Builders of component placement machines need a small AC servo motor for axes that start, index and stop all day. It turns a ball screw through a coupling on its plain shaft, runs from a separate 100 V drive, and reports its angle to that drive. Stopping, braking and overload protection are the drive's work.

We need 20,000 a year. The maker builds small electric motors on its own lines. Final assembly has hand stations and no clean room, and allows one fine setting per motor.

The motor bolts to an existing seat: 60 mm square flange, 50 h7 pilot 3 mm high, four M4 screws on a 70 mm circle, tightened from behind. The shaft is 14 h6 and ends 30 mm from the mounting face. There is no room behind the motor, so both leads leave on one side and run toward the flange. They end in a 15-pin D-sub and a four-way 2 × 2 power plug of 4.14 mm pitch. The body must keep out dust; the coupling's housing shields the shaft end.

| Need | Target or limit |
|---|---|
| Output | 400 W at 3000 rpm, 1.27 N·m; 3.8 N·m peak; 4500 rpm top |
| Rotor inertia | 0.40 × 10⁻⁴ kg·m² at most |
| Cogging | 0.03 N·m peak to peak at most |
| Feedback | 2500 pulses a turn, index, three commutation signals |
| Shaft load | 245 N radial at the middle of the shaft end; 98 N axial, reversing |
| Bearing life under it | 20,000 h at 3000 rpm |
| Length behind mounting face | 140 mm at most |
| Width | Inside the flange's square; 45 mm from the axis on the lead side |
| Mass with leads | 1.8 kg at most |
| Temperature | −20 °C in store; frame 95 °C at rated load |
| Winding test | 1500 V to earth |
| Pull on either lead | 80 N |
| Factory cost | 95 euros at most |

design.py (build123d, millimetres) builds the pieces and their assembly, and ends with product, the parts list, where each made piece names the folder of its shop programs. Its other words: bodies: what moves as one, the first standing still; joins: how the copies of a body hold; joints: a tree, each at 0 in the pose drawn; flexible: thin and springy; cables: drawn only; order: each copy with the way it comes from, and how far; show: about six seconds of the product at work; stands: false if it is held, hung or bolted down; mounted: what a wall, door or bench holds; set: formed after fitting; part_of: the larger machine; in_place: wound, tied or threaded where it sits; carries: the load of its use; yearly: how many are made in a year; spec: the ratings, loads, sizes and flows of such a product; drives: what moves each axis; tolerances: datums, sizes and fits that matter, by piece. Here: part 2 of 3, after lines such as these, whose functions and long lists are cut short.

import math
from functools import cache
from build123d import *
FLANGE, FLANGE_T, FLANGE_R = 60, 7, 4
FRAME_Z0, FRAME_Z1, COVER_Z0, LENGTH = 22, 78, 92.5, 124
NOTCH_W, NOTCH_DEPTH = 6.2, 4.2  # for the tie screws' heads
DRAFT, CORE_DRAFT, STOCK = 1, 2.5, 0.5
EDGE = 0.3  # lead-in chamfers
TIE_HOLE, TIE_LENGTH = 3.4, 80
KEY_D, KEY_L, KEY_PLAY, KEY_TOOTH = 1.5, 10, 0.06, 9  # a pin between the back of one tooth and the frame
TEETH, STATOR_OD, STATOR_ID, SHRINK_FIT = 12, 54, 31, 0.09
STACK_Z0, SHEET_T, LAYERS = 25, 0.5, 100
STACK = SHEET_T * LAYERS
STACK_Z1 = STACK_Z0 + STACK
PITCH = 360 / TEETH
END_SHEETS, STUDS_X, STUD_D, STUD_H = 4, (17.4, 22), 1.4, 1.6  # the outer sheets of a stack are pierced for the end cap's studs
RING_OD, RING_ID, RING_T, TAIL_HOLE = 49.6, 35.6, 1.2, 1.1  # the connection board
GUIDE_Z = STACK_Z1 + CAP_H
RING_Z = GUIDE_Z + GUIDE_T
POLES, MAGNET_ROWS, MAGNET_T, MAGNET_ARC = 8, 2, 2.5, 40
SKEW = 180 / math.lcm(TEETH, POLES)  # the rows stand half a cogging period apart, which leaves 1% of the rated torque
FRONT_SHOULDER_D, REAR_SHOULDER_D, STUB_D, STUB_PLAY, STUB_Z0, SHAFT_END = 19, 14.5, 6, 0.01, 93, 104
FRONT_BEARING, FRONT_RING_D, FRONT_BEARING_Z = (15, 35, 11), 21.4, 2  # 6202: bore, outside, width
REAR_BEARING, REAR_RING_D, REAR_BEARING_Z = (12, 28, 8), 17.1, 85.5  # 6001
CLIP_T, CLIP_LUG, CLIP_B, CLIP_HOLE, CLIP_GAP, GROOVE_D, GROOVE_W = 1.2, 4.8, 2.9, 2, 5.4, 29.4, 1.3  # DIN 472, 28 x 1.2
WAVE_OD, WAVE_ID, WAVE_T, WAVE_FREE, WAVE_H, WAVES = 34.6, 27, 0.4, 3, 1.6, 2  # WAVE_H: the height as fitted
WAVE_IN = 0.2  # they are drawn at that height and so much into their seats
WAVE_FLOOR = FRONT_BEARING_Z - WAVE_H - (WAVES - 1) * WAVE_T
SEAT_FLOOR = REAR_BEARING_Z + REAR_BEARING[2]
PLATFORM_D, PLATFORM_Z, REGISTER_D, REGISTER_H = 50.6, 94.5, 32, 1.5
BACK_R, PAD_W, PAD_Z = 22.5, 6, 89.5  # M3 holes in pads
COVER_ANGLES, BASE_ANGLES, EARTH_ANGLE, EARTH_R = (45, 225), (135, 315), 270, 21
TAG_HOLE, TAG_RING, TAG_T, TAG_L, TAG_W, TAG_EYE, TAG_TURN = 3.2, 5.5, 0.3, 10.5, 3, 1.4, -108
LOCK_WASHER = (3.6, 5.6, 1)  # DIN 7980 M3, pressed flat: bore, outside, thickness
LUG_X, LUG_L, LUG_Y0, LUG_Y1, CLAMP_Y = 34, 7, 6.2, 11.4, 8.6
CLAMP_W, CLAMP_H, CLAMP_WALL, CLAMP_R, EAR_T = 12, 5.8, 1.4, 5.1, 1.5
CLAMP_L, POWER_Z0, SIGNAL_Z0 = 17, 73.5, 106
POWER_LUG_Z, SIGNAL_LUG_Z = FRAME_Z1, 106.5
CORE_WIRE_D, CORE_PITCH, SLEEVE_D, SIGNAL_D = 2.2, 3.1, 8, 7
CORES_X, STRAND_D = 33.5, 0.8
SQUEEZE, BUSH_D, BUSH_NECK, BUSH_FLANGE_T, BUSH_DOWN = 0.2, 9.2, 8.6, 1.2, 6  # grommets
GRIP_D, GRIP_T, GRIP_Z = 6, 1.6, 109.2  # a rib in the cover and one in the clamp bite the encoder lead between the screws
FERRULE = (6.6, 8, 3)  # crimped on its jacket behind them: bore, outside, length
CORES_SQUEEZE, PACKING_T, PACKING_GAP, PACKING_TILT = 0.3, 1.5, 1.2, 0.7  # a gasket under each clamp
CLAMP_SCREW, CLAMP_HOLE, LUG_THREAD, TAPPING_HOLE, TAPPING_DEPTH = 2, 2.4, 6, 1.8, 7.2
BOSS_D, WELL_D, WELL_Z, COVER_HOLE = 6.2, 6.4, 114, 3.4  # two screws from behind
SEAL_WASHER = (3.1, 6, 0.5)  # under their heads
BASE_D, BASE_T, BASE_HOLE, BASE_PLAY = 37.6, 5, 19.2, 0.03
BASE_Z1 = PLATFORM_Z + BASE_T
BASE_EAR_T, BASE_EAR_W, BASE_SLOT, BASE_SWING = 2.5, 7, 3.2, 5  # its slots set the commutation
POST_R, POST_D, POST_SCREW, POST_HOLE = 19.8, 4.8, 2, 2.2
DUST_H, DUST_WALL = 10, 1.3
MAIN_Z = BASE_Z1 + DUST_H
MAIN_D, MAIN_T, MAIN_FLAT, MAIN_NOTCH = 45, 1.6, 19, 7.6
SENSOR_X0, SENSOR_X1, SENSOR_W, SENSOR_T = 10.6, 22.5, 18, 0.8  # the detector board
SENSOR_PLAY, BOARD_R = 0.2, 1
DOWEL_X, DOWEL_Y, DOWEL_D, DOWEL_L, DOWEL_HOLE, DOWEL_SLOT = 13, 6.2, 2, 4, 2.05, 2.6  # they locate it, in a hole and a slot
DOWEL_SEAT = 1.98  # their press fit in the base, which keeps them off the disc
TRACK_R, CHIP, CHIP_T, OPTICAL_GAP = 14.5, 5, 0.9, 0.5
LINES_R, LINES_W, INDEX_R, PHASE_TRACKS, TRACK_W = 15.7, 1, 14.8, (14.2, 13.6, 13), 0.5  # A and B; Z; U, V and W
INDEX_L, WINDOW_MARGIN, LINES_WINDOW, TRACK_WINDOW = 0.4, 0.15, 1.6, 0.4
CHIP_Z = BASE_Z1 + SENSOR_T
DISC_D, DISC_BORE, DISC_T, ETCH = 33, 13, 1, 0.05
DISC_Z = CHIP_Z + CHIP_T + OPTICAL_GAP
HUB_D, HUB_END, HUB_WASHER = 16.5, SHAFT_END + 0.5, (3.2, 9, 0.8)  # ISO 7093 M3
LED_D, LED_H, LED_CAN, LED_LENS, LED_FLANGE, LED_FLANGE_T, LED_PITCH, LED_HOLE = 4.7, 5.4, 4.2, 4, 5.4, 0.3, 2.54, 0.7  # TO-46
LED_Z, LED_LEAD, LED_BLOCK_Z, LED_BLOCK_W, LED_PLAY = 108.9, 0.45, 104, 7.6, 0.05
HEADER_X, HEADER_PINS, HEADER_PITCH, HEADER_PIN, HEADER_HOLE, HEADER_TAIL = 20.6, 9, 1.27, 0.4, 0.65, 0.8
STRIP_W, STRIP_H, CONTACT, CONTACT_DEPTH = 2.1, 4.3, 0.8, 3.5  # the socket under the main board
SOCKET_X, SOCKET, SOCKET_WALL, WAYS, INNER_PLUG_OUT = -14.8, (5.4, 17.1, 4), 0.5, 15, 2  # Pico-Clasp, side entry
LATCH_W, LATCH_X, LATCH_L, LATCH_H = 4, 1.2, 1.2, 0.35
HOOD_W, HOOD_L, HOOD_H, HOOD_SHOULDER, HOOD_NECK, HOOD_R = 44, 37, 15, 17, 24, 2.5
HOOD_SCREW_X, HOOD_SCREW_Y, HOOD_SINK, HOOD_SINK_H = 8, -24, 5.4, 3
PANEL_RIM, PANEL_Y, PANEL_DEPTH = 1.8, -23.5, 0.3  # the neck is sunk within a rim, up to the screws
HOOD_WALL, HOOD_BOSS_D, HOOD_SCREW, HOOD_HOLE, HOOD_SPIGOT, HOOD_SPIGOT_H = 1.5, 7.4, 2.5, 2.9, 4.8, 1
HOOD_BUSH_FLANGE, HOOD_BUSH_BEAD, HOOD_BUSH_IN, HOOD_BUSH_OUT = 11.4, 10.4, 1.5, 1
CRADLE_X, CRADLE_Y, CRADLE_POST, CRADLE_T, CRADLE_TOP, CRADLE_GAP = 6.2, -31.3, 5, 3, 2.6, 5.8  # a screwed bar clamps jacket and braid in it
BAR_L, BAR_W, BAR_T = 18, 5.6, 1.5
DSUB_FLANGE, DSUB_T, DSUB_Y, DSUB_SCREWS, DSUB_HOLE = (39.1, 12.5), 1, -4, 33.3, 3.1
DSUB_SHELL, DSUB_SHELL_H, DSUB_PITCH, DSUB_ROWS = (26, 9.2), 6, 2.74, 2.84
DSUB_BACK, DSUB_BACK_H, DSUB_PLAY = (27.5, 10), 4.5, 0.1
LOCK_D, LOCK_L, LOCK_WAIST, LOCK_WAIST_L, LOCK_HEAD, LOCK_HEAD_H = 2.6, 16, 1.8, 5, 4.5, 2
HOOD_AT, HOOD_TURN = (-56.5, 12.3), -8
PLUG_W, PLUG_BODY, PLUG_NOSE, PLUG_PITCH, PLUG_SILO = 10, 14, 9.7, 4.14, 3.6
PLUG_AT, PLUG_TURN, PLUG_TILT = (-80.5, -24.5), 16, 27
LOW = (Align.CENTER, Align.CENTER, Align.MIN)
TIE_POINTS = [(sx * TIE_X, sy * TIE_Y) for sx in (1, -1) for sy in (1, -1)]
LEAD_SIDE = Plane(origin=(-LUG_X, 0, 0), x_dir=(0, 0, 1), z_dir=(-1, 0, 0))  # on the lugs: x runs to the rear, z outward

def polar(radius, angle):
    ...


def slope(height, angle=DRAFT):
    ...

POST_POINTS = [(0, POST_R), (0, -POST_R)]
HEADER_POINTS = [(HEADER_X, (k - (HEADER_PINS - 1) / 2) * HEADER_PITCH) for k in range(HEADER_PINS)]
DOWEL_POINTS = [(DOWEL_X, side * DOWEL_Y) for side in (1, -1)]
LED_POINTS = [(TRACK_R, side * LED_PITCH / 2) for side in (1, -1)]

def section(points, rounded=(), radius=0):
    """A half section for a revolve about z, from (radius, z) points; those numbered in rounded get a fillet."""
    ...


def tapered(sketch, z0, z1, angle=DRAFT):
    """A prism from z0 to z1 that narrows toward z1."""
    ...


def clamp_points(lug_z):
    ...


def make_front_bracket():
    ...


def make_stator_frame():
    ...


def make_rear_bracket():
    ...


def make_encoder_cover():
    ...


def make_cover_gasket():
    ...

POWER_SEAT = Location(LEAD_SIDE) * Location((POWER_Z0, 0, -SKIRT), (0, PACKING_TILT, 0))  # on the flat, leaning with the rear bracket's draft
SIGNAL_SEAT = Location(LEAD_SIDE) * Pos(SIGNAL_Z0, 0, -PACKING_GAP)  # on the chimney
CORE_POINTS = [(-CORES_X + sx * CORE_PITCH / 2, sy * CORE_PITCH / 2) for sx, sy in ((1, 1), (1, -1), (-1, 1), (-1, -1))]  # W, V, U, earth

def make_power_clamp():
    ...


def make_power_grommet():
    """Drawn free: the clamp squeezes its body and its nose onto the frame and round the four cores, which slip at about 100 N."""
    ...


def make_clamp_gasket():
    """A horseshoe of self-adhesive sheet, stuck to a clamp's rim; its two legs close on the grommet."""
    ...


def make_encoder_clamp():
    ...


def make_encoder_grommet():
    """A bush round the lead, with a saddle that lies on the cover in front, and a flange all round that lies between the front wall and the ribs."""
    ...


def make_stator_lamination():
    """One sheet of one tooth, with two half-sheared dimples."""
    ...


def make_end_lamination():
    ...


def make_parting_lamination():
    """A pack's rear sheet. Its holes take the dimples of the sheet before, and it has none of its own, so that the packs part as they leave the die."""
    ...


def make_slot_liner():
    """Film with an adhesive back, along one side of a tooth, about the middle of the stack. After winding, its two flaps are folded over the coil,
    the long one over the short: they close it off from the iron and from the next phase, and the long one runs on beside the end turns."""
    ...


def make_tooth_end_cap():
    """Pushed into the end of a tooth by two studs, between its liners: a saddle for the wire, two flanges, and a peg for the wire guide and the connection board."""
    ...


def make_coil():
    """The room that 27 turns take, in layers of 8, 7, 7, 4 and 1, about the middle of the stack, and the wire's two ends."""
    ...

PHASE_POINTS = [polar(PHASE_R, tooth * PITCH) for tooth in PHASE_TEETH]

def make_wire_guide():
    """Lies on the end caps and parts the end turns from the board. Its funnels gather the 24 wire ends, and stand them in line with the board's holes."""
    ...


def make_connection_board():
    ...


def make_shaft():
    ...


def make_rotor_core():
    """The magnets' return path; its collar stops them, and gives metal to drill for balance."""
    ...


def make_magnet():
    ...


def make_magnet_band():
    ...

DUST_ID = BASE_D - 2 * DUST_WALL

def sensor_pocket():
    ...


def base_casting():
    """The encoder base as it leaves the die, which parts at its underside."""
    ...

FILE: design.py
def make_encoder_base():
    recess = PLATFORM_Z + REGISTER_H + STOCK
    with BuildPart() as base:
        add(base_casting())
        revolve(section([(0, PLATFORM_Z - 1), (FLANGE, PLATFORM_Z - 1), (FLANGE, PLATFORM_Z), (REGISTER_D / 2 + STOCK, PLATFORM_Z), (REGISTER_D / 2, PLATFORM_Z + STOCK),
                         (REGISTER_D / 2, recess), (0, recess)]), mode=Mode.SUBTRACT)
        with Locations(*[(x, y, PLATFORM_Z) for x, y in POST_POINTS]):
            Cylinder(POST_SCREW / 2, BASE_T, align=LOW, mode=Mode.SUBTRACT)
        with Locations(*[(x, y, recess) for x, y in DOWEL_POINTS]):
            Cylinder(DOWEL_SEAT / 2, BASE_T, align=LOW, mode=Mode.SUBTRACT)
    return base.part


def sensor_outline():
    with BuildSketch() as outline:
        with Locations((SENSOR_X0, 0)):
            RectangleRounded(SENSOR_X1 - SENSOR_X0, SENSOR_W, BOARD_R, align=(Align.MIN, Align.CENTER))
        with Locations(DOWEL_POINTS[1]):
            SlotOverall(DOWEL_SLOT, DOWEL_HOLE, 90, mode=Mode.SUBTRACT)
    return outline.sketch


def make_detector_board():
    with BuildPart() as board:
        with BuildSketch():
            add(sensor_outline())
            with Locations(DOWEL_POINTS[0]):
                Circle(DOWEL_HOLE / 2, mode=Mode.SUBTRACT)
            with Locations(*HEADER_POINTS):
                Circle(HEADER_HOLE / 2, mode=Mode.SUBTRACT)
        extrude(amount=SENSOR_T)
    return board.part


def main_outline():
    """Notched for the cover's bosses and for a driver to reach the base's screws, over the base's whole swing."""
    with BuildSketch() as outline:
        Circle(MAIN_D / 2)
        with Locations((-MAIN_FLAT, 0)):
            Rectangle(MAIN_D, MAIN_D, align=(Align.MAX, Align.CENTER), mode=Mode.SUBTRACT)
        for angle in COVER_ANGLES + BASE_ANGLES:
            SlotArc(CenterArc((0, 0), BACK_R, angle - BASE_SWING, 2 * BASE_SWING, mode=Mode.PRIVATE), MAIN_NOTCH, mode=Mode.SUBTRACT)
    return outline.sketch


def make_main_board():
    with BuildPart() as board:
        with BuildSketch():
            add(main_outline())
            for points, d in ((POST_POINTS, POST_HOLE), (HEADER_POINTS, HEADER_HOLE), (LED_POINTS, LED_HOLE)):
                with Locations(*points):
                    Circle(d / 2, mode=Mode.SUBTRACT)
        extrude(amount=MAIN_T)
    return board.part


def make_dust_ring():
    """Closes the gap round the disc, carries the main board, and holds the LED over the tracks."""
    lean = slope(DUST_H, 0.6 * DRAFT)
    with BuildSketch() as block:
        with Locations((TRACK_R - LED_BLOCK_W / 2, 0)):
            RectangleRounded(BASE_D / 2 - STOCK - TRACK_R + LED_BLOCK_W / 2, LED_BLOCK_W, 1, align=(Align.MIN, Align.CENTER))
    with BuildPart() as ring:
        revolve(section([(DUST_ID / 2, BASE_Z1), (BASE_D / 2 - lean, BASE_Z1), (BASE_D / 2, MAIN_Z), (DUST_ID / 2 - lean, MAIN_Z)]))
        with Locations(*[(x, y, BASE_Z1) for x, y in POST_POINTS]):
            Cone(POST_D / 2 - lean, POST_D / 2, DUST_H, align=LOW)
            Cone(POST_HOLE / 2 + lean, POST_HOLE / 2, DUST_H, align=LOW, mode=Mode.SUBTRACT)
        add(tapered(block.sketch, MAIN_Z, LED_BLOCK_Z))
        with Locations((TRACK_R, 0, LED_BLOCK_Z)):
            Cylinder(LED_D / 2 + LED_PLAY, DUST_H, align=LOW, mode=Mode.SUBTRACT)
        with Locations((TRACK_R, 0, LED_Z - LED_FLANGE_T)):
            Cylinder(LED_FLANGE / 2 + 3 * LED_PLAY, DUST_H, align=LOW, mode=Mode.SUBTRACT)
        add(tapered(sensor_pocket(), BASE_Z1, CHIP_Z + SENSOR_PLAY, 2 * DRAFT), mode=Mode.SUBTRACT)
    return ring.part


def make_disc_hub():
    """Its screw draws it against the rear bearing's inner ring, so that its length alone sets the disc's height."""
    bore, boss = STUB_D / 2, DISC_BORE / 2 - 0.1  # the disc has play, to be centred under a microscope
    with BuildPart() as hub:
        revolve(section([(bore + EDGE, SEAT_FLOOR), (HUB_D / 2, SEAT_FLOOR), (HUB_D / 2, DISC_Z), (boss, DISC_Z), (boss, HUB_END - EDGE), (boss - EDGE, HUB_END),
                         (bore, HUB_END), (bore, SEAT_FLOOR + EDGE)]))
    return hub.part


def make_code_disc():
    """Glass, etched: the band of 1250 lines, the index on a track of its own, and the windows of U, V and W, four of each."""
    with BuildPart() as disc:
        with BuildSketch():
            Circle(DISC_D / 2)
            Circle(DISC_BORE / 2, mode=Mode.SUBTRACT)
        extrude(amount=DISC_T)
        with BuildSketch():
            Circle(LINES_R + LINES_W / 2)
            Circle(LINES_R - LINES_W / 2, mode=Mode.SUBTRACT)
            with Locations((INDEX_R, 0)):
                Rectangle(TRACK_W, INDEX_L)
            for track, radius in enumerate(PHASE_TRACKS):
                for pair in range(POLES // 2):
                    SlotArc(CenterArc((0, 0), radius, (pair + track / 3) * 720 / POLES, 360 / POLES, mode=Mode.PRIVATE), TRACK_W)
        extrude(amount=ETCH, mode=Mode.SUBTRACT)
    return disc.part


# ================================================================ Encoder plug

HOOD_POINTS = [(side * HOOD_SCREW_X, HOOD_SCREW_Y) for side in (1, -1)]
CRADLE_POINTS = [(side * CRADLE_X, CRADLE_Y) for side in (1, -1)]
HOOD_SEAT = HOOD_H / 2 - HOOD_SINK_H


def dee(width, height):
    """A D-sub's outline: a trapezoid with sides at 10 degrees."""
    with BuildSketch() as outline:
        Trapezoid(width + 0.8, height, 80)
        fillet(outline.vertices(), 0.28 * height)
    return outline.sketch


def hood_plan(inset, front):
    """The corners of the hood's T, inset from its outside, with its front edge at y = front."""
    right = [(HOOD_NECK / 2 - inset, inset - HOOD_L), (HOOD_NECK / 2 - inset, inset - HOOD_SHOULDER), (HOOD_W / 2 - inset, inset - HOOD_SHOULDER), (HOOD_W / 2 - inset, front)]
    return right + [(-x, y) for x, y in reversed(right)]


def hood_block(high=HOOD_H / 2):
    with BuildSketch() as outside:
        Polygon(*hood_plan(0, 0), align=None)
        fillet(outside.vertices().group_by(Axis.Y)[0], HOOD_R)
        fillet(outside.vertices().filter_by(lambda v: v.Y > -HOOD_NECK), 1.2)
    return tapered(outside.sketch, 0, high, CORE_DRAFT)


@cache
def hood_half():
    """What both halves of the hood share; z = 0 is where they meet."""
    top, rear, flange = HOOD_H / 2, -HOOD_L, DSUB_Y - DSUB_T
    with BuildSketch() as room:
        Polygon(*hood_plan(HOOD_WALL, flange - HOOD_WALL), align=None)
        fillet(room.vertices(), 1)
        with Locations(*HOOD_POINTS):
            Circle(HOOD_BOSS_D / 2, mode=Mode.SUBTRACT)
    with BuildPart() as half:
        add(hood_block())
        fillet(half.edges().group_by(Axis.Z)[-1], 0.6)
        add(tapered(room.sketch, 0, top - HOOD_WALL, 2 * DRAFT), mode=Mode.SUBTRACT)
        fillet(half.edges().filter_by_position(Axis.Z, top - HOOD_WALL - 0.01, top - HOOD_WALL + 0.01), 0.5)
        # The mouth, which clears the mating socket's threaded posts; the groove for the D-sub's flange; the gap for its back
        for width, y0, y1, depth in ((DSUB_FLANGE[0] + 0.9, 1, DSUB_Y - 0.2, DSUB_FLANGE[1] / 2 - 0.8),
                                     (DSUB_FLANGE[0] + 0.6, DSUB_Y + 2 * DSUB_PLAY, flange - 2 * DSUB_PLAY, DSUB_FLANGE[1] / 2 + DSUB_PLAY),
                                     (DSUB_BACK[0] + 1.2, flange + 0.2, flange - 2 * HOOD_WALL, DSUB_BACK[1] / 2 + 0.3)):
            with BuildSketch():
                with Locations((0, (y0 + y1) / 2)):
                    Rectangle(width, y0 - y1)
            extrude(amount=depth, taper=1.3 * DRAFT, mode=Mode.SUBTRACT)
        # Half rounds for the lock screws and for the lead's grommet
        with Locations(*[Location((side * DSUB_SCREWS / 2, 0, 0), (90, 0, 0)) for side in (1, -1)]):
            Cylinder(LOCK_D / 2 + 0.1, HOOD_SHOULDER / 2, align=LOW, mode=Mode.SUBTRACT)
            Cylinder(LOCK_WAIST / 2 + 0.1, HOOD_SHOULDER, align=LOW, mode=Mode.SUBTRACT)
        with Locations(Location((0, rear, 0), (90, 0, 0))):
            Cylinder(BUSH_D / 2 - SQUEEZE, 4 * HOOD_WALL, mode=Mode.SUBTRACT)
        with BuildSketch(Plane.XY.offset(top)) as panel:
            with Locations((0, PANEL_Y)):
                Rectangle(HOOD_NECK - 2 * PANEL_RIM, HOOD_L + PANEL_Y - PANEL_RIM, align=(Align.CENTER, Align.MAX))
            fillet(panel.vertices().group_by(Axis.Y)[0], HOOD_R - 1)
            with Locations(*HOOD_POINTS):
                Circle(HOOD_SINK / 2 + 1, mode=Mode.SUBTRACT)
        extrude(amount=-PANEL_DEPTH, mode=Mode.SUBTRACT)
    return half.part


def make_upper_hood():
    with BuildPart() as hood:
        add(hood_half())
        with Locations(*HOOD_POINTS):
            with Locations((0, 0, -HOOD_SPIGOT_H)):
                Cone(HOOD_SPIGOT / 2 - 0.2, HOOD_SPIGOT / 2 - 0.1, HOOD_SPIGOT_H, align=LOW)
                Cone(HOOD_HOLE / 2 + 0.2, HOOD_HOLE / 2, HOOD_SEAT + HOOD_SPIGOT_H, align=LOW, mode=Mode.SUBTRACT)
            with Locations((0, 0, HOOD_SEAT)):
                Cone(HOOD_SINK / 2, HOOD_SINK / 2 + 0.2, HOOD_SINK_H, align=LOW, mode=Mode.SUBTRACT)
    return hood.part


@cache
def lower_hood_casting():
    floor, seat = HOOD_H / 2 - HOOD_WALL / 2, CRADLE_GAP - CRADLE_TOP
    with BuildSketch() as web:
        with Locations((0, CRADLE_Y)):
            Rectangle(2 * CRADLE_X, CRADLE_T)
    with BuildPart() as cradle:  # two posts for the clamp bar, and a seat for the lead between them
        add(tapered(web.sketch, 0, floor, -2 * DRAFT))
        with Locations(Location((0, CRADLE_Y, seat - SIGNAL_D / 2), (90, 0, 0))):
            Cylinder(SIGNAL_D / 2, CRADLE_POST, mode=Mode.SUBTRACT)
        with Locations(*[(x, y, -CRADLE_TOP) for x, y in CRADLE_POINTS]):
            Cone(CRADLE_POST / 2 - slope(floor + CRADLE_TOP, 1.5 * DRAFT), CRADLE_POST / 2, floor + CRADLE_TOP, align=LOW)
    with BuildPart() as casting:
        add(hood_half())
        add(cradle.part)
        with Locations(*HOOD_POINTS):
            Cone(HOOD_SPIGOT / 2 + 0.1, HOOD_SPIGOT / 2, HOOD_SPIGOT_H + 0.2, align=LOW, mode=Mode.SUBTRACT)
            Cone(0.38 * HOOD_SCREW, 0.26 * HOOD_SCREW, HOOD_H / 2, align=LOW, mode=Mode.SUBTRACT)
    return casting.part


def make_lower_hood():
    with BuildPart() as hood:
        add(lower_hood_casting())
        with Locations(*HOOD_POINTS):
            Cylinder(HOOD_SCREW / 2, HOOD_H / 2, align=LOW, mode=Mode.SUBTRACT)
        with Locations(*[(x, y, -CRADLE_TOP) for x, y in CRADLE_POINTS]):
            Cylinder(CLAMP_SCREW / 2, LUG_THREAD, align=LOW, mode=Mode.SUBTRACT)
            Cylinder(0.4 * CLAMP_SCREW, LUG_THREAD + 1, align=LOW, mode=Mode.SUBTRACT)
    return hood.part


def make_clamp_bar():
    """Screwed down on its posts, it squeezes the lead by a sixth, and bonds the braid, which is folded back under it, to the hood."""
    with BuildPart() as bar:
        with BuildSketch():
            SlotOverall(BAR_L, BAR_W)
            with GridLocations(2 * CRADLE_X, 0, 2, 1):
                Circle(CLAMP_HOLE / 2, mode=Mode.SUBTRACT)
        extrude(amount=BAR_T)
    return bar.part


def make_hood_grommet():
    """z = 0 is the inside of the hood's rear wall, which lies between its flange and its bead."""
    bore, neck, bead, outside = SIGNAL_D / 2, BUSH_D / 2, HOOD_BUSH_BEAD / 2, HOOD_WALL + HOOD_BUSH_OUT
    with BuildPart() as grommet:
        revolve(section([(bore, -HOOD_BUSH_IN), (HOOD_BUSH_FLANGE / 2, -HOOD_BUSH_IN), (HOOD_BUSH_FLANGE / 2, 0), (neck, 0), (neck, HOOD_WALL), (bead, HOOD_WALL),
                         (bead, outside - EDGE), (bead - EDGE, outside), (bore, outside)]))
    return grommet.part


# ================================================================ Bought parts

DSUB_PINS = [((k - (count - 1) / 2) * DSUB_PITCH, row * DSUB_ROWS / 2) for row, count in ((-1, 8), (1, 7)) for k in range(count)]
CUP_L = 3


def make_d_sub():
    """z = 0 is the front of the flange."""
    with BuildPart() as plug:
        with BuildSketch():
            RectangleRounded(*DSUB_FLANGE, 1)
            with GridLocations(DSUB_SCREWS, 0, 2, 1):
                Circle(DSUB_HOLE / 2, mode=Mode.SUBTRACT)
        extrude(amount=-DSUB_T)
        with BuildSketch():
            add(dee(*DSUB_SHELL))
            offset(amount=-0.45, mode=Mode.SUBTRACT)
            with Locations(*DSUB_PINS):
                Circle(0.5)
        extrude(amount=DSUB_SHELL_H)
        extrude(dee(*DSUB_BACK), amount=-DSUB_BACK_H)
        with Locations(*[(x, y, -DSUB_BACK_H - CUP_L) for x, y in DSUB_PINS]):
            Cylinder(0.8, CUP_L, align=LOW)
    return plug.part


def make_lock_screw():
    """Captive by its waist, on which it slides back while the plug goes in."""
    with BuildPart() as screw:
        revolve(section([(0, LOCK_HEAD_H), (LOCK_HEAD / 2, LOCK_HEAD_H), (LOCK_HEAD / 2, 0), (LOCK_WAIST / 2, 0), (LOCK_WAIST / 2, -LOCK_WAIST_L), (LOCK_D / 2, -LOCK_WAIST_L),
                         (LOCK_D / 2, -LOCK_L), (0, -LOCK_L)], (1,), 0.8))
        with Locations((0, 0, LOCK_HEAD_H)):
            Box(0.7, LOCK_HEAD, LOCK_HEAD_H, mode=Mode.SUBTRACT)
    return screw.part


PLUG_WAYS = [(sx * PLUG_PITCH / 2, sy * PLUG_PITCH / 2) for sx, sy in ((1, 1), (1, -1), (-1, 1), (-1, -1))]
PLUG_ENTRY = 4  # how far a core goes in before its crimp


def make_power_plug():
    """The cores enter at z = 0; the latch lies on +y."""
    with BuildPart() as plug:
        with BuildSketch():
            RectangleRounded(PLUG_W, PLUG_W, 0.6)
        extrude(amount=PLUG_BODY)
        Box(PLUG_W + 2.4, PLUG_W - 3, 1.2, align=LOW)
        with BuildSketch(Plane.XY.offset(PLUG_BODY)):
            with Locations(*PLUG_WAYS):
                RectangleRounded(PLUG_SILO, PLUG_SILO, 0.6)
                Circle(CORE_WIRE_D / 2, mode=Mode.SUBTRACT)
        extrude(amount=PLUG_NOSE)
        with Locations(*PLUG_WAYS):
            Cylinder(CORE_WIRE_D / 2 + 0.4, PLUG_ENTRY, align=LOW, mode=Mode.SUBTRACT)
        with BuildSketch(Plane.ZY):
            with Locations((0, PLUG_W / 2)):
                Polygon((4, 1.4), (9, 1), (9, 0), (12, 0), (12, 1), (18, 1), (18, 0.2), (20, 1), (20, 2), (4, 2.4), align=None)
        extrude(amount=PLUG_W / 4, both=True)
    return plug.part


def make_inner_ring(bore, outside, width):
    with BuildPart() as ring:
        with BuildSketch():
            Circle(outside / 2)
            Circle(bore / 2, mode=Mode.SUBTRACT)
        extrude(amount=width)
        chamfer(ring.edges().filter_by(GeomType.CIRCLE).sort_by(SortBy.RADIUS)[:2], EDGE)
        with Locations((0, 0, width / 2)):
            Torus(outside / 2 + width / 6, width / 4, mode=Mode.SUBTRACT)  # the raceway
    return ring.part


def make_outer_ring(inner_ring, outside, width):
    """With its balls and seals."""
    land = (inner_ring + 3 * outside) / 8
    with BuildPart() as ring:
        revolve(section([(inner_ring / 2 + 0.1, EDGE), (land, EDGE), (land, 0), (outside / 2 - EDGE, 0), (outside / 2, EDGE), (outside / 2, width - EDGE), (outside / 2 - EDGE, width),
                         (land, width), (land, width - EDGE), (inner_ring / 2 + 0.1, width - EDGE)]))
        with Locations((0, 0, width / 2)):
            Torus(inner_ring / 2 + width / 6, width / 4 - 0.01)
    return ring.part


def make_circlip():
    outer = GROOVE_D / 2
    reach, across = outer - CLIP_LUG + CLIP_HOLE, CLIP_GAP / 2 + CLIP_HOLE
    turn = math.asin(across / reach)
    with BuildPart() as ring:
        with BuildSketch() as flat:
            Circle(outer + CLIP_B)
            with Locations((0, -0.2 * CLIP_B)):
                Circle(outer - 0.8 * CLIP_B, mode=Mode.SUBTRACT)
            with Locations(Location((0, 0, 0), (0, 0, math.degrees(turn)))):
                with Locations((-CLIP_GAP / 4, -outer)):
                    Rectangle(2 * CLIP_HOLE + CLIP_GAP / 2, 2 * CLIP_LUG)
            mirror(about=Plane.YZ)
            Circle(outer, mode=Mode.INTERSECT)
            Rectangle(CLIP_GAP, 2 * outer, align=(Align.CENTER, Align.MAX), mode=Mode.SUBTRACT)
            fillet(flat.vertices(), 0.2 * CLIP_B)
            with Locations(*[(side * across, -reach * math.cos(turn)) for side in (-1, 1)]):
                Circle(CLIP_HOLE / 2, mode=Mode.SUBTRACT)
        extrude(amount=CLIP_T)
    return ring.part


def make_dowel(d, length):
    with BuildPart() as dowel:
        Cylinder(d / 2, length, align=LOW)
        chamfer(dowel.edges().filter_by(GeomType.CIRCLE), d / 10)
    return dowel.part


def make_washer(bore, outside, thickness, split=0.0):
    with BuildPart() as washer:
        Cylinder(outside / 2, thickness, align=LOW)
        Cylinder(bore / 2, thickness, align=LOW, mode=Mode.SUBTRACT)
        if split:
            with Locations(Location((outside / 2, 0, thickness / 2), (30, 0, 0))):
                Box(outside / 2, split, 4 * thickness, mode=Mode.SUBTRACT)
    return washer.part


def make_wave_washer():
    wave = (WAVE_H + WAVE_IN - WAVE_T) / 2
    rim = lambda d: Edge.make_spline([(*polar(d / 2, a), wave + wave * math.cos(math.radians(3 * a))) for a in range(0, 360, 10)], periodic=True)
    with BuildPart() as washer:
        extrude(Face.make_surface_from_curves(rim(WAVE_ID), rim(WAVE_OD)), amount=WAVE_T, dir=(0, 0, 1))
    return washer.part


def make_earth_tag():
    with BuildPart() as tag:
        with BuildSketch():
            Circle(TAG_RING / 2)
            SlotCenterPoint((TAG_L / 2, 0), (TAG_L, 0), TAG_W)
            Circle(TAG_HOLE / 2, mode=Mode.SUBTRACT)
            with Locations((TAG_L, 0)):
                Circle(TAG_EYE / 2, mode=Mode.SUBTRACT)
        extrude(amount=TAG_T)
    return tag.part


def make_pan_screw(d, length, head, high, point=0.12):
    """Cross recess; point: the length of its tapered tip, in diameters."""
    with BuildPart() as screw:
        revolve(section([(0, high), (0.29 * head, high), (head / 2, 0.45 * high), (head / 2, 0), (d / 2, 0), (d / 2, point * d - length),
                         (max(0.5 - point, 0.1) * d, -length), (0, -length)], (2,), 0.3 * high))
        with Locations((0, 0, high)):
            with PolarLocations(0, 2, angular_range=180):
                Box(0.52 * head, 0.13 * head, 1.2 * high, mode=Mode.SUBTRACT)
    return screw.part


def make_tie_screw():
    with BuildPart() as screw:
        revolve(section([(0, 3), (2.5, 3), (2.75, 2.7), (2.75, 0), (1.5, 0), (1.5, 0.36 - TIE_LENGTH), (1.15, -TIE_LENGTH), (0, -TIE_LENGTH)]))
        with BuildSketch(Plane.XY.offset(3)):
            RegularPolygon(1.25, 6, major_radius=False)
        extrude(amount=-1.65, mode=Mode.SUBTRACT)
    return screw.part


def make_led():
    """A point source in a can, behind a collimating lens."""
    with BuildPart() as led:
        Cylinder(LED_LENS / 2, LED_H, align=LOW)
        fillet(led.edges().sort_by(Axis.Z)[-1], LED_LENS / 2 - 0.1)
        Cylinder(LED_D / 2, LED_CAN, align=LOW)
        Cylinder(LED_FLANGE / 2, LED_FLANGE_T, align=LOW)
        with GridLocations(0, LED_PITCH, 1, 2):
            Cylinder(LED_LEAD / 2, MAIN_Z - LED_Z + MAIN_T + 0.8, align=(Align.CENTER, Align.CENTER, Align.MAX))
    return led.part


def make_encoder_chip():
    """The reticle on its lid has one window under each of the disc's five tracks."""
    windows = [(LINES_R, LINES_W, LINES_WINDOW), *[(radius, TRACK_W, TRACK_WINDOW) for radius in (INDEX_R, *PHASE_TRACKS)]]
    with BuildPart() as chip:
        Box(CHIP, CHIP, CHIP_T, align=LOW)
        for radius, width, length in windows:
            with Locations((radius - TRACK_R, 0, CHIP_T)):
                Box(width - 2 * WINDOW_MARGIN, length, 2 * ETCH, mode=Mode.SUBTRACT)
    return chip.part


STRIP_Z = MAIN_Z - STRIP_H


def make_strip(z0, z1, hole):
    """The insulator of the header on the detector board, or of its socket under the main board."""
    with BuildPart() as strip:
        with BuildSketch(Plane.XY.offset(z0)):
            with Locations((HEADER_X, 0)):
                Rectangle(STRIP_W, HEADER_PINS * HEADER_PITCH)
            with Locations(*HEADER_POINTS):
                Rectangle(hole, hole, mode=Mode.SUBTRACT)
        extrude(amount=z1 - z0)
    return strip.part


def make_header_pin():
    with BuildPart() as pin:
        Box(HEADER_PIN, HEADER_PIN, HEADER_TAIL + STRIP_Z - BASE_Z1 + CONTACT_DEPTH - 0.5, align=LOW)
    return pin.part


def make_socket_contact():
    with BuildPart() as contact:
        Box(CONTACT, CONTACT, STRIP_H, align=LOW)
        Box(HEADER_PIN, HEADER_PIN, STRIP_H + MAIN_T + HEADER_TAIL, align=LOW)
        Box(HEADER_PIN, HEADER_PIN, CONTACT_DEPTH, align=LOW, mode=Mode.SUBTRACT)
    return contact.part


SOCKET_ROOM = (SOCKET[0] - 1.3, SOCKET[1] - 2 * SOCKET_WALL, SOCKET[2] - 2 * SOCKET_WALL)


def make_lead_socket():
    """Its mouth is at x = 0 and faces -x; its roof has a window for the plug's latch."""
    with BuildPart() as socket:
        Box(*SOCKET, align=(Align.MIN, Align.CENTER, Align.CENTER))
        Box(*SOCKET_ROOM, align=(Align.MIN, Align.CENTER, Align.CENTER), mode=Mode.SUBTRACT)
        with Locations((LATCH_X - 0.1, 0, 0)):
            Box(LATCH_L + 0.2, LATCH_W + 0.4, SOCKET[2], align=(Align.MIN, Align.CENTER, Align.MIN), mode=Mode.SUBTRACT)
    return socket.part


def make_lead_plug():
    roof = SOCKET_ROOM[2] / 2 - 0.03
    with BuildPart() as plug:
        Box(SOCKET_ROOM[0], SOCKET_ROOM[1] - 0.06, 2 * roof, align=(Align.MIN, Align.CENTER, Align.CENTER))
        Box(INNER_PLUG_OUT, SOCKET[1], 2 * roof, align=(Align.MAX, Align.CENTER, Align.CENTER))
        # The latch: an arm from the plug's nose, free below and on both sides, with a barb
        for width, depth, mode in ((LATCH_W + 1, 2 * SOCKET_WALL, Mode.SUBTRACT), (LATCH_W, SOCKET_WALL, Mode.ADD)):
            with Locations((-INNER_PLUG_OUT, 0, roof)):
                Box(INNER_PLUG_OUT + SOCKET_ROOM[0] - SOCKET_WALL, width, depth, align=(Align.MIN, Align.CENTER, Align.MAX), mode=mode)
        with BuildSketch(Plane.XZ):
            Polygon((LATCH_X, roof), (LATCH_X + LATCH_L, roof), (LATCH_X, roof + LATCH_H), align=None)
        extrude(amount=LATCH_W / 2, both=True)
    return plug.part


# ================================================================ Where things lie

MOTOR = Location(Plane(origin=(0, 0, FLANGE / 2), x_dir=(0, 1, 0), z_dir=(1, 0, 0)))  # lying on its side, the mounting face at x = 0
HOOD = Location((*HOOD_AT, HOOD_H / 2), (0, 0, HOOD_TURN))
FORWARD = Rot(-90, 0, 0)  # turns z to +y
PLUG_RISE = (PLUG_BODY + PLUG_NOSE) * math.sin(math.radians(PLUG_TILT)) + (PLUG_PITCH + PLUG_SILO) / 2 * math.cos(math.radians(PLUG_TILT))
PLUG = Location((*PLUG_AT, PLUG_RISE), (0, 0, PLUG_TURN)) * Rot(-90 - PLUG_TILT, 0, 180)
D_SUB = HOOD * Pos(0, DSUB_Y, 0) * FORWARD
SOCKET_AT = MOTOR * Pos(SOCKET_X - SOCKET[0] / 2, 0, MAIN_Z + MAIN_T + SOCKET[2] / 2)
TAG_AT = MOTOR * Location((*polar(EARTH_R, EARTH_ANGLE), PAD_Z - TAG_T), (0, 0, EARTH_ANGLE + TAG_TURN))
FLIP = Rot(180, 0, 0)
STACK_MIDDLE = STACK_Z0 + STACK / 2
FERRULE_Z = GRIP_Z + GRIP_T + 0.05
JACKET_END = FERRULE_Z + FERRULE[2] + 0.3
PARTING_LAYER = LAYERS - 1
END_LAYERS = [*range(END_SHEETS), *range(LAYERS - END_SHEETS, PARTING_LAYER)]
INNER_LAYERS = range(END_SHEETS, LAYERS - END_SHEETS)


def along(z, x=0.0, y=0.0):
    return MOTOR * Pos(x, y, z)


def on_tooth(k, z):
    return MOTOR * Location((0, 0, z), (0, 0, k * PITCH))


def magnet_angle(row, k):
    return k * 360 / POLES + (row - (MAGNET_ROWS - 1) / 2) * SKEW


def on_ear(point):
    return MOTOR * Location(LEAD_SIDE) * Pos(*point, EAR_T)


if __name__ == "__main__":
    lamination, liner, end_cap, coil, magnet = make_stator_lamination(), make_slot_liner(), make_tooth_end_cap(), make_coil(), make_magnet()
    tie_screw, lock_screw, header_pin, contact = make_tie_screw(), make_lock_screw(), make_header_pin(), make_socket_contact()
    end_lamination, parting_lamination, wave_washer, dowel = make_end_lamination(), make_parting_lamination(), make_wave_washer(), make_dowel(DOWEL_D, DOWEL_L)
    clamp_gasket, seal_washer = make_clamp_gasket(), make_washer(*SEAL_WASHER)
    cover_screw, short_screw, board_screw = make_pan_screw(3, 25, 5.6, 2.4), make_pan_screw(3, 8, 5.6, 2.4), make_pan_screw(2, 16, 4, 1.6)
    clamp_screw, tapping_screw, hood_screw = make_pan_screw(2, 6, 4, 1.6), make_pan_screw(2.2, 8, 4.2, 1.8, 0.8), make_pan_screw(2.5, 10, 5, 2.1)
    assembly = Compound(children=[
        MOTOR * make_front_bracket(),  # Front bracket-1
        MOTOR * make_stator_frame(),  # Stator frame-1
        MOTOR * make_rear_bracket(),  # Rear bracket-1
        *[along(NOTCH_DEPTH, x, y) * FLIP * tie_screw for x, y in TIE_POINTS],  # Tie screw
        *[on_tooth(k, STACK_Z0 + layer * SHEET_T) * lamination for k in range(TEETH) for layer in INNER_LAYERS],  # Stator lamination
        *[on_tooth(k, STACK_Z0 + layer * SHEET_T) * end_lamination for k in range(TEETH) for layer in END_LAYERS],  # End lamination
        *[on_tooth(k, STACK_Z0 + PARTING_LAYER * SHEET_T) * parting_lamination for k in range(TEETH)],  # Parting lamination
        on_tooth(KEY_TOOTH, STACK_Z0) * Pos(STATOR_OD / 2, 0, 0) * make_dowel(KEY_D, KEY_L),  # Stator key-1
        *[on_tooth(k, STACK_MIDDLE) * turn * liner for k in range(TEETH) for turn in (Rot(0, 0, 0), FLIP)],  # Slot liner
        *[place * end_cap for k in range(TEETH) for place in (on_tooth(k, STACK_Z0) * FLIP, on_tooth(k, STACK_Z1))],  # Tooth end cap
        *[on_tooth(k, STACK_MIDDLE) * coil for k in range(TEETH)],  # Stator coil
        along(GUIDE_Z) * make_wire_guide(),  # Wire guide-1
        along(RING_Z) * make_connection_board(),  # Connection board-1
        TAG_AT * make_earth_tag(),  # Earth tag-1
        TAG_AT * FLIP * make_washer(*LOCK_WASHER, 0.2),  # Earth lock washer-1
        TAG_AT * FLIP * Pos(0, 0, LOCK_WASHER[2]) * make_pan_screw(3, 6, 5.6, 2.4),  # Earth screw-1
        MOTOR * make_shaft(),  # Shaft-1
        MOTOR * make_rotor_core(),  # Rotor core-1
        *[along(STACK_Z0 + row * STACK / MAGNET_ROWS) * Rot(0, 0, magnet_angle(row, k) - MAGNET_ARC / 2) * magnet for row in range(MAGNET_ROWS) for k in range(POLES)],  # Rotor magnet
        along(STACK_Z0) * make_magnet_band(),  # Magnet band-1
        along(FRONT_BEARING_Z) * make_inner_ring(FRONT_BEARING[0], FRONT_RING_D, FRONT_BEARING[2]),  # Front bearing inner ring-1
        along(FRONT_BEARING_Z) * make_outer_ring(FRONT_RING_D, *FRONT_BEARING[1:]),  # Front bearing outer ring-1
        *[along(WAVE_FLOOR - WAVE_IN / 2 + k * WAVE_T) * wave_washer for k in range(WAVES)],  # Wave washer
        along(REAR_BEARING_Z) * make_inner_ring(REAR_BEARING[0], REAR_RING_D, REAR_BEARING[2]),  # Rear bearing inner ring-1
        along(REAR_BEARING_Z) * make_outer_ring(REAR_RING_D, *REAR_BEARING[1:]),  # Rear bearing outer ring-1
        along(REAR_BEARING_Z - CLIP_T) * make_circlip(),  # Bearing circlip-1
        MOTOR * make_encoder_base(),  # Encoder base-1
        *[along(PLATFORM_Z + BASE_EAR_T, *polar(BACK_R, a)) * short_screw for a in BASE_ANGLES],  # Base screw
        *[along(PLATFORM_Z + REGISTER_H + STOCK + EDGE, x, y) * dowel for x, y in DOWEL_POINTS],  # Detector dowel
        along(BASE_Z1) * make_detector_board(),  # Detector board-1
        along(CHIP_Z, TRACK_R) * make_encoder_chip(),  # Encoder chip-1
        MOTOR * make_strip(CHIP_Z, STRIP_Z - 0.2, HEADER_PIN),  # Board header-1
        *[along(BASE_Z1 - HEADER_TAIL, x, y) * header_pin for x, y in HEADER_POINTS],  # Header pin
        MOTOR * make_disc_hub(),  # Disc hub-1

        along(DISC_Z) * make_code_disc(),  # Encoder disc-1
        along(HUB_END) * make_washer(*HUB_WASHER),  # Hub washer-1
        along(HUB_END + HUB_WASHER[2]) * short_screw,  # Hub screw-1
        MOTOR * make_dust_ring(),  # Dust ring-1
        along(LED_Z, TRACK_R) * FLIP * make_led(),  # Encoder LED-1
        along(MAIN_Z) * make_main_board(),  # Main board-1
        MOTOR * make_strip(STRIP_Z, MAIN_Z, CONTACT),  # Board socket-1
        *[along(STRIP_Z, x, y) * contact for x, y in HEADER_POINTS],  # Socket contact
        *[along(MAIN_Z + MAIN_T, x, y) * board_screw for x, y in POST_POINTS],  # Board screw
        SOCKET_AT * make_lead_socket(),  # Lead socket-1
        SOCKET_AT * make_lead_plug(),  # Lead plug-1
        along(COVER_Z0) * make_cover_gasket(),  # Cover gasket-1
        MOTOR * make_encoder_cover(),  # Encoder cover-1
        *[along(WELL_Z, *polar(BACK_R, a)) * seal_washer for a in COVER_ANGLES],  # Sealing washer
        *[along(WELL_Z + SEAL_WASHER[2], *polar(BACK_R, a)) * cover_screw for a in COVER_ANGLES],  # Cover screw
        *[MOTOR * seat * Pos(0, 0, (PACKING_GAP - PACKING_T) / 2) * clamp_gasket for seat in (POWER_SEAT, SIGNAL_SEAT)],  # Clamp gasket
        MOTOR * make_power_grommet(),  # Power grommet-1
        MOTOR * make_power_clamp(),  # Power lead clamp-1
        *[on_ear(p) * clamp_screw for p in clamp_points(POWER_LUG_Z)],  # Power clamp screw
        MOTOR * make_encoder_grommet(),  # Encoder grommet-1
        along(FERRULE_Z, -LUG_X) * make_washer(*FERRULE),  # Lead ferrule-1
        MOTOR * make_encoder_clamp(),  # Encoder lead clamp-1
        *[on_ear(p) * tapping_screw for p in clamp_points(SIGNAL_LUG_Z)],  # Encoder clamp screw
        HOOD * Rot(0, 180, 0) * make_lower_hood(),  # Lower plug hood-1
        HOOD * make_upper_hood(),  # Upper plug hood-1
        D_SUB * make_d_sub(),  # D-sub plug-1
        HOOD * Pos(0, HOOD_WALL - HOOD_L, 0) * Rot(90, 0, 0) * make_hood_grommet(),  # Hood grommet-1
        HOOD * Pos(0, CRADLE_Y, CRADLE_TOP) * make_clamp_bar(),  # Cable clamp bar-1
        *[HOOD * Pos(x, y, CRADLE_TOP + BAR_T) * clamp_screw for x, y in CRADLE_POINTS],  # Cable clamp screw
        *[HOOD * Pos(side * DSUB_SCREWS / 2, -HOOD_SHOULDER, 0) * Rot(90, 0, 0) * lock_screw for side in (1, -1)],  # Lock screw
        *[HOOD * Pos(x, y, HOOD_SEAT) * hood_screw for x, y in HOOD_POINTS],  # Hood screw
        PLUG * make_power_plug(),  # Power plug-1
    ])


# ================================================================ Wiring

def stop(place, point, way):
    """A point of a cable and its direction there, from a piece's coordinates."""
    at = (place * Pos(*point)).position
    return at, ((place * Pos(*(Vector(point) + Vector(way)))).position - at).normalized()


def smooth(first, points, last):
    """From one stop to another, through points above the table."""
    line = [first[0], *map(Vector, points), last[0]]
    return [first, *[(b, ((c - b).normalized() + (b - a).normalized()).normalized()) for a, b, c in zip(line, line[1:], line[2:])], last]


def cable(d, finish, stops):
    return {"d": d, "finish": finish, "through": [["stator", [round(v, 2) for v in at], [round(v, 3) for v in way]] for at, way in stops]}


SLEEVE_MOUTH = (Vector(47, -53, 23.5), Vector(-0.78, -0.52, -0.35).normalized())
sleeve_way = smooth(SLEEVE_MOUTH, [(27, -64, 16), (-10, -72, 9), (-45, -66.5, 5.5), (-70, -52, 9.5)], stop(PLUG, (0, 0, -4), (0, 0, 1)))
signal_way = [stop(MOTOR, (-LUG_X, 0, JACKET_END), (0, 0, -1)),
              *smooth(stop(MOTOR, (-LUG_X, 0, SIGNAL_Z0 - 1), (0, 0, -1)), [(88, -42.9, 27.5), (56, -54, 15.5), (24, -61.5, 6), (-16, -65, 4), (-46, -56, 5)],
                      stop(HOOD, (0, -HOOD_L - HOOD_BUSH_OUT, 0), (0, 1, 0))),
              stop(HOOD, (0, HOOD_SCREW_Y + 4, 0), (0, 1, 0))]


def power_core(k):
    """W, V, U or earth: from its pad or tag through the window and the grommet, along the sleeve, into its way of the plug."""
    x, y = CORE_POINTS[k]
    bend, top = 3.1 * CORE_WIRE_D, RING_Z + RING_T
    turn = top + CORE_WIRE_D * (0.55, 0.55, 1.55, 1.55)[k]
    if k == 3:
        inside = [stop(TAG_AT, (TAG_L, 0, -0.6), (1, 0.2, -0.35)), stop(MOTOR, (*polar(EARTH_R + 0.5, 210), turn - 0.5), (-0.5, 0.87, 0))]
    else:
        pad = PHASE_POINTS[(1, 2, 0)[k]]
        inside = [stop(MOTOR, (*pad, top + 0.8), ((-1, 0.7, 0.4), (0.05, 1, 0.2), (-0.1, -1, 0.6))[k])]
    side = lambda way: Plane(origin=(0, 0, 0), z_dir=way, x_dir=Vector(0, 0, 1).cross(way)).from_local_coords((-x - CORES_X, y, 0))
    return [*inside, stop(MOTOR, (x + bend, y, turn), (-1, 0, 0)), stop(MOTOR, (x, y, turn - bend), (0, 0, -1)), stop(MOTOR, (x, y, POWER_Z0 - 1), (0, 0, -1)),
            *[(at + side(way), way) for at, way in sleeve_way], stop(PLUG, (math.copysign(PLUG_PITCH / 2, -x - CORES_X), math.copysign(PLUG_PITCH / 2, y), PLUG_ENTRY), (0, 0, 1))]


def strands(k):
    """One of the encoder lead's fifteen wires: from the lead plug to the jacket's end, and from its other end to a solder cup."""
    across = k - (WAYS - 1) / 2
    x, bend = -LUG_X + (1 - k // 5) * 1.2, 2.8 + 0.9 * (k // 5)
    crest = JACKET_END + 0.3 + bend
    cup = sorted(DSUB_PINS)[k]
    return ([stop(SOCKET_AT, (-INNER_PLUG_OUT, across, 0), (-1, -across * 0.2, 0)), stop(SOCKET_AT, (-INNER_PLUG_OUT - 5, across * 0.55, 0.4 * bend), (-1, -across * 0.04, 0.16 * bend)),
             stop(MOTOR, (x + bend, across * 0.45, crest), (-1, 0, 0.1)),
             stop(MOTOR, (x, across * 0.35, crest - bend), (0, 0, -1)), stop(MOTOR, (x, across * 0.35, JACKET_END), (0, 0, -1))],
            [stop(HOOD, (cup[0] * 0.3, HOOD_SCREW_Y + 4, -cup[1]), (cup[0] * 0.06, 1, 0)), stop(D_SUB, (*cup, -DSUB_BACK_H - CUP_L), (cup[0] * 0.06, 0, 1))])


# ================================================================ Product

def copies(name, count):
    return [f"{name}-{k + 1}" for k in range(count)]


def put(names, way, travel):
    return {"put": [names] if isinstance(names, str) else names, "from": [round(v, 4) for v in way], "travel": travel}


def outward(angle):
    return (0, *polar(1, angle))


def wound_tooth(k):
    """The die stacks and interlocks a tooth's sheets, one a stroke, and gives out the pack. It is insulated and wound by itself, before the ring is closed."""
    first, *others = STACKS[k]
    return {"group": f"tooth {k + 1}", "steps": [
        {"put": [first]},
        *[put(sheet, REAR, 2) for sheet in others],
        put(CAPS[2 * k], FRONT, 10),
        put(CAPS[2 * k + 1], REAR, 10),
        put(LINERS[2 * k], outward(k * PITCH + 90), 10),
        put(LINERS[2 * k + 1], outward(k * PITCH - 90), 10),
        {"put": [COILS[k]], "in_place": "wound"}]}


FRONT, REAR, LEADS, BODY, UP = (-1, 0, 0), (1, 0, 0), (0, -1, 0), (0, 1, 0), (0, 0, 1)
PAINT, GREY = "#dde6df paint", "#6b7580 plastic"
LINERS, CAPS, COILS = copies("Slot liner", 2 * TEETH), copies("Tooth end cap", 2 * TEETH), copies("Stator coil", TEETH)
STACKS = [[f"End lamination-{k * len(END_LAYERS) + END_LAYERS.index(layer) + 1}" if layer in END_LAYERS else f"Stator lamination-{k * len(INNER_LAYERS) + INNER_LAYERS.index(layer) + 1}"
           for layer in range(PARTING_LAYER)] + [f"Parting lamination-{k + 1}"] for k in range(TEETH)]
MAGNETS = copies("Rotor magnet", POLES * MAGNET_ROWS)
HEADER, PINS = f"raised pin header 1 x {HEADER_PINS}, 1.27 mm pitch, 105 C", copies("Header pin", HEADER_PINS)
STRIP, CONTACTS = f"pin header, female 1 x {HEADER_PINS}, 1.27 mm pitch, 4.3 mm high, 105 C", copies("Socket contact", HEADER_PINS)
RATED, PEAK, TOP_RPM = 1.27, 3.8, 4500

product = {
    "name": "AC servo motor, 400 W, 60 mm flange, with optical encoder",
    "yearly": 20000,
    "part_of": "component placement machine",
    "stands": False,
    "mounted": ["Front bracket-1"],
    "pieces": {
        "Front bracket": {"folder": "front_bracket", "material": "aluminium A380", "finish": PAINT},
        "Stator frame": {"folder": "stator_frame", "material": "aluminium 6063-T6", "finish": PAINT},
        "Rear bracket": {"folder": "rear_bracket", "material": "aluminium A380", "finish": PAINT},
        "Stator lamination": {"folder": "stator_lamination", "material": "electrical steel M400-50A", "finish": "grey steel"},
        "End lamination": {"folder": "end_lamination", "material": "electrical steel M400-50A", "finish": "grey steel"},
        "Parting lamination": {"folder": "parting_lamination", "material": "electrical steel M400-50A", "finish": "grey steel"},
        "Slot liner": {"folder": "slot_liner", "material": "PET", "finish": "#f1ead2 plastic", "flexible": True, "set": True},
        "Tooth end cap": {"folder": "tooth_end_cap", "material": "PBT-GF30 V0", "finish": "#e9e2c8 plastic"},
        "Wire guide": {"folder": "wire_guide", "material": "PBT-GF30 V0", "finish": "#e9e2c8 plastic"},
        "Connection board": {"folder": "connection_board", "material": "FR4", "finish": "#1f6b3a plastic"},
        "Shaft": {"folder": "shaft", "material": "steel C45", "finish": "bright steel"},
        "Rotor core": {"folder": "rotor_core", "material": "steel C45", "finish": "steel"},
        "Encoder base": {"folder": "encoder_base", "material": "aluminium A380", "finish": "aluminium"},
        "Detector board": {"folder": "detector_board", "material": "FR4", "finish": "#1f6b3a plastic"},
        "Main board": {"folder": "main_board", "material": "FR4", "finish": "#1f6b3a plastic"},
        "Disc hub": {"folder": "disc_hub", "material": "free-cutting steel 11SMnPb30", "finish": "blackened steel"},
        "Dust ring": {"folder": "dust_ring", "material": "PBT-GF30", "finish": "black plastic"},
        "Cover gasket": {"folder": "cover_gasket", "material": "rubber NBR", "finish": "#aab2b0 rubber"},
        "Encoder cover": {"folder": "encoder_cover", "material": "PBT-GF30 V0", "finish": "#dde3de plastic"},
        "Clamp gasket": {"folder": "clamp_gasket", "material": "rubber NBR", "finish": "#6b7580 rubber"},
        "Power grommet": {"folder": "power_grommet", "material": "rubber NBR", "finish": "black rubber"},
        "Power lead clamp": {"folder": "power_clamp", "material": "PBT-GF30 V0", "finish": GREY},
        "Encoder grommet": {"folder": "encoder_grommet", "material": "rubber NBR", "finish": "#6b7580 rubber"},
        "Encoder lead clamp": {"folder": "encoder_clamp", "material": "PBT-GF30 V0", "finish": GREY},
        "Upper plug hood": {"folder": "upper_hood", "material": "zinc", "finish": "nickel"},
        "Lower plug hood": {"folder": "lower_hood", "material": "zinc", "finish": "nickel"},
        "Cable clamp bar": {"folder": "clamp_bar", "material": "steel DC01", "finish": "nickel"},
        "Hood grommet": {"folder": "hood_grommet", "material": "rubber NBR", "finish": "black rubber"},
        "Stator coil": {"bought": "enamelled copper winding wire 0.75 mm, class F, 27 turns", "material": "copper", "finish": "copper", "grams": 13.8},
        "Rotor magnet": {"bought": "sintered NdFeB arc magnet N38SH, R12.2 x R14.7 x 25, 40 degrees", "material": "neodymium", "finish": "nickel", "grams": 4.4},
        "Magnet band": {"bought": "aramid cord, wetted with epoxy resin", "material": "aramid cord", "finish": "#c9a23a plastic", "grams": 1.9, "flexible": True},
        "Front bearing inner ring": {"bought": "BEARING 6202"},
        "Front bearing outer ring": {"bought": "BEARING 6202"},
        "Rear bearing inner ring": {"bought": "BEARING 6001"},
        "Rear bearing outer ring": {"bought": "BEARING 6001"},
        "Bearing circlip": {"bought": "bore circlip DIN 472 28 x 1.2, groove 29.4 x 1.3", "material": "spring steel", "finish": "blackened spring steel", "grams": 1.78},
        "Wave washer": {"bought": f"wave spring washer for bearing 6202, {WAVE_OD} x {WAVE_ID} x {WAVE_T}, 76 N, 54 N/mm, free height {WAVE_FREE}", "material": "spring steel", "finish": "bright steel",
                        "grams": 1.15, "flexible": True},
        "Stator key": {"bought": f"ISO2338 {KEY_D}x{KEY_L}"},
        "Detector dowel": {"bought": f"ISO2338 {DOWEL_D}x{DOWEL_L}"},
        "Hub washer": {"bought": "large or penny washer ISO7093 M3, 9 x 0.8, zinc steel", "material": "zinc steel", "finish": "zinc steel", "grams": 0.35},
        "Lead ferrule": {"bought": "crimp ferrule for screened cable of 7 mm, 3 long", "material": "copper, tinned", "finish": "tinned", "grams": 0.4},
        "Earth tag": {"bought": "solder tag M3, straight", "material": "brass, tinned", "finish": "tinned", "grams": 0.1},
        "Earth lock washer": {"bought": "spring lock washer M3, DIN 7980, square section, 3.1 x 5.6 x 1", "material": "zinc steel", "finish": "zinc steel", "grams": 0.1},
        "Sealing washer": {"bought": "nylon sealing washer M3, 3.1 x 6 x 0.5", "material": "PA6", "finish": "white plastic", "grams": 0.01},
        "Encoder disc": {"bought": "glass encoder code disc 33 x 13 x 1, 1250 lines, index track, U V W for 8 poles", "material": "glass", "finish": "clear", "grams": 1.8},
        "Encoder chip": {"bought": "phased-array optical encoder chip with reticle (iC-PT3313 type), 1250 lines doubled to 2500 pulses, A B Z U V W, LED control, 5 V, 110 C, optoQFN32 5 x 5",
                         "material": "epoxy", "finish": "black plastic", "grams": 0.07},
        "Encoder LED": {"bought": "collimated point-source infrared LED for encoders, TO-46 with lens, 850 nm, 4 mm beam within 1.5 degrees, 50 mA, 125 C", "material": "steel", "finish": "nickel", "grams": 0.3},
        "Board header": {"bought": HEADER, "material": "PA6", "finish": "black plastic", "grams": 0.2},
        "Header pin": {"bought": HEADER, "material": "brass", "finish": "gold", "grams": 0.013},
        "Board socket": {"bought": STRIP, "material": "PBT", "finish": "black plastic", "grams": 0.08},
        "Socket contact": {"bought": STRIP, "material": "phosphor bronze", "finish": "gold", "grams": 0.01},
        "Lead socket": {"bought": "Molex Pico-Clasp socket 202396-1507, 15 ways, 105 C", "material": "PA6", "finish": "#efe9d8 plastic", "grams": 0.4},
        "Lead plug": {"bought": "Molex Pico-Clasp plug 501330-1500, 15 ways, keyed, latching, 105 C", "material": "PBT", "finish": "white plastic", "grams": 0.2},
        "D-sub plug": {"bought": "D-sub plug DA-15, 15 pins, solder cups", "material": "steel", "finish": "nickel", "inside": "black plastic", "grams": 8},
        "Lock screw": {"bought": "captive D-sub lock screw M2.6 x 16", "material": "steel", "finish": "nickel", "grams": 0.7},
        "Power plug": {"bought": "power plug Mini-Universal MATE-N-LOK 172167-1, 4 ways, keyed, 600 V 9.5 A", "material": "PA6", "finish": "#e8ece6 plastic", "grams": 3},
        "Tie screw": {"bought": f"long socket cap screw M3 x {TIE_LENGTH}, 12.9, with thread lock patch", "material": "steel", "finish": "blackened steel", "grams": 4.9,
                      "threads": [{"male": True, "d": 3, "pitch": 0.5, "from": [0, 0, 18 - TIE_LENGTH], "to": [0, 0, -TIE_LENGTH]}]},
        "Earth screw": {"bought": "ISO7045 M3x6"},
        # The machine screws below are set with medium thread lock
        "Base screw": {"bought": "ISO7045 M3x8"},
        "Hub screw": {"bought": "ISO7045 M3x8"},
        "Board screw": {"bought": "ISO7045 M2x16"},
        "Cover screw": {"bought": "ISO7045 M3x25", "finish": "blackened steel"},
        "Power clamp screw": {"bought": "ISO7045 M2x6", "finish": "blackened steel"},
        "Encoder clamp screw": {"bought": "TAPPING 2.2x8", "finish": "blackened steel"},
        "Cable clamp screw": {"bought": "ISO7045 M2x6", "finish": "blackened steel"},
        "Hood screw": {"bought": "ISO7045 M2.5x10", "finish": "nickel"},
    },
    "bodies": {
        "stator": ["Front bracket-1"],
        "rotor": ["Shaft-1", "Rotor core-1", *MAGNETS, "Magnet band-1", "Front bearing inner ring-1", "Rear bearing inner ring-1", "Disc hub-1", "Encoder disc-1", "Hub washer-1", "Hub screw-1"],
    },
    "joins": [
        *[[a, b, "glue"] for stack in STACKS for a, b in zip(stack, stack[1:])],  # interlocked by their dimples; the impregnating varnish bonds them too
        *[[sheet, "Stator frame-1", "glue"] for stack in STACKS for sheet in stack],  # the hot frame is shrunk on over a film of retaining compound
        ["Stator key-1", "Stator frame-1", "glue"],
        *[[liner, STACKS[k // 2][LAYERS // 2], "glue"] for k, liner in enumerate(LINERS)],  # their adhesive backs hold them for winding
        *[[liner, COILS[k // 2], "glue"] for k, liner in enumerate(LINERS)],  # impregnating varnish
        *[["Wire guide-1", cap, "glue"] for cap in CAPS[1::2]],
        *[[cap, COILS[k // 2], "glue"] for k, cap in enumerate(CAPS)],
        *[[cap, STACKS[k // 2][-(k % 2)], "glue"] for k, cap in enumerate(CAPS)],
        *[[coil, "Connection board-1", "solder"] for coil in COILS],
        ["Rotor core-1", "Shaft-1", "press"],
        *[[magnet, "Rotor core-1", "glue"] for magnet in MAGNETS],
        *[["Magnet band-1", magnet, "glue"] for magnet in MAGNETS],
        ["Front bearing inner ring-1", "Shaft-1", "press"],
        ["Rear bearing inner ring-1", "Shaft-1", "press"],
        ["Rear bearing outer ring-1", "Rear bracket-1", "glue"],  # retaining compound, against creep and float
        ["Bearing circlip-1", "Rear bracket-1", "snap"],  # sprung into its groove with pliers
        ["Encoder disc-1", "Disc hub-1", "glue"],
        *[[dowel, "Encoder base-1", "press"] for dowel in copies("Detector dowel", 2)],
        ["Detector board-1", "Encoder base-1", "glue"],
        ["Encoder chip-1", "Detector board-1", "solder"],
        *[[pin, "Detector board-1", "solder"] for pin in PINS],
        *[[contact, "Main board-1", "solder"] for contact in CONTACTS],
        ["Encoder LED-1", "Main board-1", "solder"],
        ["Lead socket-1", "Main board-1", "solder"],
        ["Lead plug-1", "Lead socket-1", "snap"],
        *[[f"Clamp gasket-{k}", f"{lead} lead clamp-1", "glue"] for k, lead in ((1, "Power"), (2, "Encoder"))],  # their self-adhesive backs
    ],
    "joints": [{"name": "shaft", "type": "hinge", "on": "stator", "moves": "rotor", "at": [0, 0, FLANGE / 2], "axis": [1, 0, 0]}],
    "drives": [{"joint": "shaft", "by": ["Stator frame-1", "Rotor core-1"], "rated": RATED, "peak": PEAK, "speed": 6 * TOP_RPM, "brake": False}],
    # Rails, both from the separate drive: three phases of the 100 V class, 4.6 A rated and 14.7 A peak; 5 V, 0.25 A for the encoder.
    # Windings: the drive's inverter -> power plug -> red U, white V, black W (0.75 mm2) -> connection board -> four coils a phase -> star.
    # Earth: power plug -> green core -> tag under its own screw in the rear bracket.
    # Encoder: the drive's encoder input -> D-sub -> shielded lead (5 V, 0 V, pairs A, B, Z, U, V, W, screen) -> lead plug -> main board,
    # which feeds the encoder chip through the board header; the chip drives the LED, and the main board's RS-422 drivers.
    # It has no brake and no fan; the stop circuit, dynamic braking and overload protection belong to the drive.
    "cables": [
        *[cable(CORE_WIRE_D, f"{colour} plastic", power_core(k)) for k, colour in enumerate(("black", "white", "#c8203a", "#1f8a4c"))],
        cable(SLEEVE_D, "#14161c plastic", sleeve_way),  # no conductor, but a loose sleeve over the four cores
        cable(SIGNAL_D, "#1c1c24 rubber", signal_way),
        *[cable(STRAND_D, f"{('red', 'black', 'blue', 'yellow', 'white')[k % 5]} plastic", way) for k in range(WAYS) for way in strands(k)],
    ],
    "order": [
        {"put": ["Front bracket-1"]},
        *[put(washer, REAR, 30) for washer in copies("Wave washer", WAVES)],
        {"group": "rotor", "steps": [
            {"put": ["Shaft-1"]},
            put("Rotor core-1", REAR, 90),
            *[put(magnet, outward(magnet_angle(*divmod(k, POLES))), 10) for k, magnet in enumerate(MAGNETS)],  # in a comb, which spaces and skews them
            {"put": ["Magnet band-1"], "in_place": "wound"},
            put(["Front bearing outer ring-1", "Front bearing inner ring-1"], FRONT, 50)]},
        put("@rotor", REAR, 60),
        {"group": "wound stator", "steps": [
            *[step for k in range(TEETH) for step in (wound_tooth(k), put(f"@tooth {k + 1}", REAR, 70))],  # round a mandrel, tongue in groove
            put("Stator key-1", outward(KEY_TOOTH * PITCH), 5),
            put("Stator frame-1", FRONT, 65),  # hot, down to its shoulder
            put("Wire guide-1", REAR, 10),
            put("Connection board-1", REAR, 10)]},  # its phase pads toward the lead side; then the stator is varnished, and tested at 1500 V
        put("@wound stator", REAR, 95),
        {"group": "rear end", "steps": [
            {"put": ["Rear bracket-1"]},
            put(["Rear bearing outer ring-1", "Rear bearing inner ring-1"], FRONT, 25),
            *[put(f"{name}-1", FRONT, 20) for name in ("Bearing circlip", "Earth tag", "Earth lock washer", "Earth screw")]]},
